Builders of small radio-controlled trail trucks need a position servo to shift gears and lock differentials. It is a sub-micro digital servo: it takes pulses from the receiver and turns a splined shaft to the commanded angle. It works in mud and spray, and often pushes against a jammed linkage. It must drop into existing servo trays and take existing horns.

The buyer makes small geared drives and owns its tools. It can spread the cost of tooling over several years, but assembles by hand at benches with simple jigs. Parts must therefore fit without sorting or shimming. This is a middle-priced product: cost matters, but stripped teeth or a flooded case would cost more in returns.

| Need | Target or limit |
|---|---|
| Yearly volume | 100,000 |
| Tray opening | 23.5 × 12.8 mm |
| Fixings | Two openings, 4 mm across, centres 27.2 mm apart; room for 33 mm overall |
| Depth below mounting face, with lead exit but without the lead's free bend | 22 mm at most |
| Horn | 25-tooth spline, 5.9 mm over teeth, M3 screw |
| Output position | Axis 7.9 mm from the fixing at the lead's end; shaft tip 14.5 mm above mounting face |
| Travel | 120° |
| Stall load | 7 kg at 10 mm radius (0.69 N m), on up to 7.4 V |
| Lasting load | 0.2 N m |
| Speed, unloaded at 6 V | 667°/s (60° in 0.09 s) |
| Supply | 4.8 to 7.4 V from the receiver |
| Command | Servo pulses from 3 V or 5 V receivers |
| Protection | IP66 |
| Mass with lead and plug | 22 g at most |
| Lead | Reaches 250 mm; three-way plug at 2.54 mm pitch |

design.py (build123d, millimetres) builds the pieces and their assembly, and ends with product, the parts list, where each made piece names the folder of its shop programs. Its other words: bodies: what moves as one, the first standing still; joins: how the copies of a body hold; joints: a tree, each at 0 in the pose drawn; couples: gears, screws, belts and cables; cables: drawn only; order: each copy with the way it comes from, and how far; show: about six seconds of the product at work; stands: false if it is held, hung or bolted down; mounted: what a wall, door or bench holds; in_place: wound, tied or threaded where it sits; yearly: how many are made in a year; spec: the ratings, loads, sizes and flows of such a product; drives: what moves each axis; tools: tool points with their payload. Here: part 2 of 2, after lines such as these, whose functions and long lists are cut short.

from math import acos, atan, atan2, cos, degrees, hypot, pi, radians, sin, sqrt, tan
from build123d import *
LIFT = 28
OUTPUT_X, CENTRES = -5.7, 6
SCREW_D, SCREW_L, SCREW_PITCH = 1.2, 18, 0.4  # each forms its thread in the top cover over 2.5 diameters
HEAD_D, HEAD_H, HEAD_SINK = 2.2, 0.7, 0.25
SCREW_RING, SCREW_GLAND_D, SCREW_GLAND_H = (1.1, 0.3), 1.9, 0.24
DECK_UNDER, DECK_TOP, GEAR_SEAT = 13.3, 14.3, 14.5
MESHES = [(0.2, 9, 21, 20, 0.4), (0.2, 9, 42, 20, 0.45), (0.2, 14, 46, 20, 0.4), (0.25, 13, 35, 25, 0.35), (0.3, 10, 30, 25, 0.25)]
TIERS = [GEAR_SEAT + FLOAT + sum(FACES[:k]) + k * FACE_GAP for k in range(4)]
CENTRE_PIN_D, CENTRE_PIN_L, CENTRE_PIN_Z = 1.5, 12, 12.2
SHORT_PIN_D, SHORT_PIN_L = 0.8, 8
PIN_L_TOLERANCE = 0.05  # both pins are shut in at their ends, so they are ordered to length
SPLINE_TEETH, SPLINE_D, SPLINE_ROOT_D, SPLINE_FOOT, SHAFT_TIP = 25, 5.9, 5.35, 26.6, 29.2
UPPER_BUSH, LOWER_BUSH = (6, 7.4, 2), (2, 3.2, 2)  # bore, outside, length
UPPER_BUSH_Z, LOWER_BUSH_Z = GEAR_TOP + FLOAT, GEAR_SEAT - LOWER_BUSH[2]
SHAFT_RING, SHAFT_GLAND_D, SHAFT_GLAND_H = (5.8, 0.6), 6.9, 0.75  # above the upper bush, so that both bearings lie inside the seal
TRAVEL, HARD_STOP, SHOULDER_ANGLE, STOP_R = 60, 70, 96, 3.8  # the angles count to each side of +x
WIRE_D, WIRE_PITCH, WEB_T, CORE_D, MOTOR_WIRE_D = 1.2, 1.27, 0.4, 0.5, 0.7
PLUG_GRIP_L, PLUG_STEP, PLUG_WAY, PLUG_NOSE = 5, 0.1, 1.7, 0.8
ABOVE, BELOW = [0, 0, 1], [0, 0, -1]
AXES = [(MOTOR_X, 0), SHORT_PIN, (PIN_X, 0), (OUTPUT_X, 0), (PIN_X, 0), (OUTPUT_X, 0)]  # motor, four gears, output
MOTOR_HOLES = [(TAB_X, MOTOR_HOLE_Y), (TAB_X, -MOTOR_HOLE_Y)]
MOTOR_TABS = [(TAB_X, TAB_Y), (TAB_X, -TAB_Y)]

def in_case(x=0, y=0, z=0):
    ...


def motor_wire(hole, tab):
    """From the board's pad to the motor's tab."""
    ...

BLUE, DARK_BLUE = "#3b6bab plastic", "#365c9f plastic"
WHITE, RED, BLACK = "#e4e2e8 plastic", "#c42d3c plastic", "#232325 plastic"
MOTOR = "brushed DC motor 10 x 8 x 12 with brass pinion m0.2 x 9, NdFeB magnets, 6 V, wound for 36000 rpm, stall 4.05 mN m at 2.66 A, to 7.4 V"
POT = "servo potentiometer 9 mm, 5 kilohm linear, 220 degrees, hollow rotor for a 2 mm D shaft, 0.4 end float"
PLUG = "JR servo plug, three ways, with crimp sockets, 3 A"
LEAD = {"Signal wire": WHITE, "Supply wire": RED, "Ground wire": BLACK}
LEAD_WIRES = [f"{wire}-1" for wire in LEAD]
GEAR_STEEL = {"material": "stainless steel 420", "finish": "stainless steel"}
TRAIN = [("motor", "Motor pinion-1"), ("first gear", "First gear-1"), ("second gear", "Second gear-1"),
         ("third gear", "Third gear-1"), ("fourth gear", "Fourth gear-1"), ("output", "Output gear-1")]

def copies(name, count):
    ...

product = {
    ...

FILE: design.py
    "pieces": {
        "Top cover": {"folder": "top_cover", "material": "PA6-GF30", "finish": BLUE},
        "Middle case": {"folder": "middle_case", "material": "PA6-GF30", "finish": DARK_BLUE},
        "Bottom cover": {"folder": "bottom_cover", "material": "PA6-GF30", "finish": BLUE},
        "Gasket": {"folder": "gasket", "material": "silicone", "finish": "black rubber"},
        "Output gear": {"folder": "output_gear", **GEAR_STEEL},
        "Fourth gear": {"folder": "fourth_gear", **GEAR_STEEL},
        "Third gear": {"folder": "third_gear", **GEAR_STEEL},
        "Second gear": {"folder": "second_gear", **GEAR_STEEL},
        "First gear": {"folder": "first_gear", **GEAR_STEEL},
        "Output bush": {"folder": "output_bush", "material": "phosphor bronze", "finish": "bronze"},
        "Spindle bush": {"folder": "spindle_bush", "material": "phosphor bronze", "finish": "bronze"},
        "Control board": {"folder": "control_board", "material": "FR4", "finish": "green plastic"},
        "Cable boot": {"folder": "cable_boot", "material": "TPE", "finish": "black rubber"},
        "Side label": {"folder": "side_label", "material": "PET", "finish": "#262427 plastic"},
        "Top label": {"folder": "top_label", "material": "PET", "finish": "#262427 plastic"},
        "Motor": {"bought": MOTOR, "material": "steel", "finish": "zinc steel", "grams": 4.2},
        "Motor shaft": {"bought": MOTOR, "material": "steel", "finish": "steel", "grams": 0.1},
        "Motor pinion": {"bought": MOTOR, "material": "brass C360", "finish": "brass"},
        "Potentiometer": {"bought": POT, "material": "PBT-GF30", "finish": "#3f9a62 plastic", "grams": 0.6},
        "Potentiometer rotor": {"bought": POT, "material": "acetal (POM)", "finish": "white plastic"},
        "Centre pin": {"bought": f"hardened and ground dowel pin ISO 8734 {CENTRE_PIN_D} x {CENTRE_PIN_L}, length within {PIN_L_TOLERANCE}", "material": "steel", "finish": "steel"},
        "Short pin": {"bought": f"hardened and ground dowel pin {SHORT_PIN_D} x {SHORT_PIN_L}, length within {PIN_L_TOLERANCE}", "material": "steel", "finish": "steel"},
        "Shaft O-ring": {"bought": "ORING {}x{}".format(*SHAFT_RING), "material": "rubber NBR"},
        "Screw O-ring": {"bought": "ORING {}x{}".format(*SCREW_RING), "material": "rubber NBR"},
        "Case screw": {"bought": f"thread-forming pan head screw for plastics {SCREW_D} x {SCREW_L}, cross recess, nickel plated", "material": "steel", "finish": "nickel",
                       "threads": [{"male": True, "d": SCREW_D, "pitch": -SCREW_PITCH, "from": [0, 0, -SCREW_L], "to": [0, 0, 6 - SCREW_L]}]},
        **{wire: {"bought": "flat servo cable 3 x 26 AWG, PVC on copper, 315 mm, 3 A", "material": "PVC", "finish": finish, "grams": 0.8} for wire, finish in LEAD.items()},
        "Plug housing": {"bought": PLUG, "material": "PA6", "finish": "#2b2b2e plastic", "grams": 0.3},
        "Plug socket": {"bought": PLUG, "material": "brass C260", "finish": "tin", "grams": 0.06},
    },
    "bodies": {
        "case": ["Middle case-1"],
        "output": ["Output gear-1", "Potentiometer rotor-1"],
        **{body: [copy] for body, copy in TRAIN[1:-1]},
        "motor": ["Motor pinion-1", "Motor shaft-1"],
    },
    "joins": [
        ["Centre pin-1", "Middle case-1", "press"],  # a light press, down to the step in its seat
        ["Short pin-1", "Middle case-1", "press"],  # down to the motor's face; the cover holds the tops of both pins
        ["Output bush-1", "Top cover-1", "press"],
        ["Spindle bush-1", "Middle case-1", "press"],
        ["Potentiometer rotor-1", "Output gear-1", "press"],
        ["Motor-1", "Middle case-1", "glue"],  # heat-conducting silicone, which fills the pocket and covers the board's thermistor
        ["Potentiometer-1", "Middle case-1", "glue"],  # fills the play at its keying ribs
        ["Control board-1", "Potentiometer-1", "solder"],
        ["Cable boot-1", "Bottom cover-1", "snap"],
        *[["Cable boot-1", wire, "overmould"] for wire in LEAD_WIRES],
        *[[wire, "Control board-1", "solder"] for wire in LEAD_WIRES],
        *[[wire, socket, "crimp"] for wire, socket in zip(LEAD_WIRES, copies("Plug socket", 3))],
        *[[label, part, "glue"] for label in copies("Side label", 2) for part in ("Middle case-1", "Bottom cover-1")],
        ["Top label-1", "Top cover-1", "glue"],
    ],
    # The output's range is the controller's; its shoulders meet the stop block at HARD_STOP.
    "joints": [
        {"name": "output", "type": "hinge", "on": "case", "moves": "output", "at": in_case(OUTPUT_X, 0, UPPER_BUSH_Z + UPPER_BUSH[2] / 2), "axis": ABOVE, "range": [-TRAVEL, TRAVEL]},
        *[{"name": body, "type": "hinge", "on": "case", "moves": body, "at": in_case(*axis, z), "axis": ABOVE}
          for (body, _), axis, z in zip(TRAIN, AXES, (DECK_UNDER, TIERS[1], TIERS[1], TIERS[1], TIERS[3]))],
    ],
    "couples": [{"follows": fast, "drive": slow, "ratio": -wheel / pinion, "between": [fast_copy, slow_copy]}
                for (_, pinion, wheel, *_), (fast, fast_copy), (slow, slow_copy) in reversed(list(zip(MESHES, TRAIN, TRAIN[1:])))],
    # Teeth, bores, pins, bushes and the shaft's ring are greased with a lithium grease on synthetic oil with MoS2 (NLGI 1, friction 0.08 to 0.1), 0.15 g in all.
    # At 0.1 the teeth pass 86%, the gears' bores 81%, and bushes and seal 89% with the horn's side load: 62% in all.
    # So 3.96 mN m x 289 gives 0.71 N m at the board's limit of 2.6 A; 36000 rpm gives 60 degrees in 0.08 s before friction.
    # Lifting the rated 0.2 N m takes 0.74 A and heats the motor by 1.2 W, holding it by 0.5 W at most.
    "drives": [{"joint": "output", "by": ["Motor-1", "Motor shaft-1"], "rated": 0.2, "peak": 0.69, "speed": 667, "brake": False}],
    "tools": [{"on": "Output gear-1", "at": in_case(OUTPUT_X + 10, 0, SHAFT_TIP), "payload_kg": 7}],
    # Rails: VBAT, 4.8 to 7.4 V, 3.2 A at stall and limited to 2.6, from the receiver by the red and black wires to J1; +5V, 15 mA, from the board's regulator U2.
    # Motor: the interlocked MOSFET bridge Q1 to Q4 (over 5 A), by the pads M1 and its two wires; U1 reads its current at the shunt R8, through the amplifier U3, and its heat at the thermistor RT1.
    # Potentiometer: its legs stand in RV1, and the wiper goes to the 12-bit converter of U1.
    # Command: the white wire goes from J1 to the comparator of U1, which takes pulses of 2.7 to 5 V; the bridge coasts when they stop. There is no holding brake, fan or stop button.
    "cables": [{"d": MOTOR_WIRE_D, "finish": finish, "through": motor_wire(hole, tab)} for hole, tab, finish in zip(MOTOR_HOLES, MOTOR_TABS, (RED, BLACK))],
    # All is stacked on the bottom cover, so the five wires are soldered on the board's open top face before the middle case comes.
    "order": [
        {"put": ["Bottom cover-1"]},
        {"put": ["Cable boot-1"], "from": BELOW, "travel": 4},
        {"put": LEAD_WIRES, "in_place": "threaded"},  # lead, boot and plug come as one, and the three tails are bent once the boot has snapped in
        {"put": ["Plug housing-1", *copies("Plug socket", 3)], "from": [0, -1, 0], "travel": PLUG_GRIP_L + 0.5},
        {"put": ["Gasket-2"], "from": ABOVE, "travel": 5},
        {"put": ["Motor-1", "Motor shaft-1", "Motor pinion-1"], "from": ABOVE, "travel": 9},
        {"group": "board", "steps": [{"put": ["Control board-1"]}, {"put": ["Potentiometer-1", "Potentiometer rotor-1"], "from": ABOVE, "travel": 3}]},
        {"put": ["@board"], "from": ABOVE, "travel": 12},
        {"group": "middle", "steps": [{"put": ["Middle case-1"]}, {"put": ["Spindle bush-1", "Centre pin-1"], "from": ABOVE, "travel": 4}]},
        {"put": ["@middle"], "from": ABOVE, "travel": 12},
        {"put": ["Short pin-1"], "from": ABOVE, "travel": 12},
        {"put": ["Gasket-1"], "from": ABOVE, "travel": 11},
        *[{"put": [copy], "from": ABOVE, "travel": 11} for copy in ("Second gear-1", "First gear-1", "Third gear-1", "Fourth gear-1")],  # each is greased as it goes on
        {"put": ["Output gear-1"], "from": ABOVE, "travel": 16},  # its spindle finds the third gear's bore, the bush and the rotor, which comes centred
        {"group": "top", "steps": [{"put": ["Top cover-1"]}, {"put": ["Shaft O-ring-1"], "from": BELOW, "travel": 12}, {"put": ["Output bush-1"], "from": BELOW, "travel": 12}]},
        {"put": ["@top"], "from": ABOVE, "travel": 16},  # the greased ring passes the spline on a thin fitting sleeve, and rides up the journal's lead-in
        {"put": copies("Screw O-ring", 4), "from": BELOW, "travel": 2},
        {"put": copies("Case screw", 4), "path": [[0, 0, -SCREW_L - 1], [-HEAD_D, 0, 0], [0, 0, -LIFT]]},
        {"put": ["Side label-1"], "from": [0, -1, 0], "travel": 3},
        {"put": ["Side label-2"], "from": [0, 1, 0], "travel": 3},
        {"put": ["Top label-1"], "from": ABOVE, "travel": 8},
    ],
    "show": [
        {"move": {"output": TRAVEL}, "seconds": 1.2},
        {"move": {"output": -TRAVEL}, "seconds": 2},
        {"move": {"output": TRAVEL / 2}, "seconds": 1.6},
        {"move": {"output": 0}, "seconds": 1.2},
    ],
    "stands": False,
    "mounted": ["Top cover-1"],
    "spec": {
        "grams": 19,
        "volts": 7.4,
        "ip": 66,
        "mates": [["Output gear-1", "M3"]],
        "loads": [{"joint": "output", "newton_metres": 0.71}],
    },
}
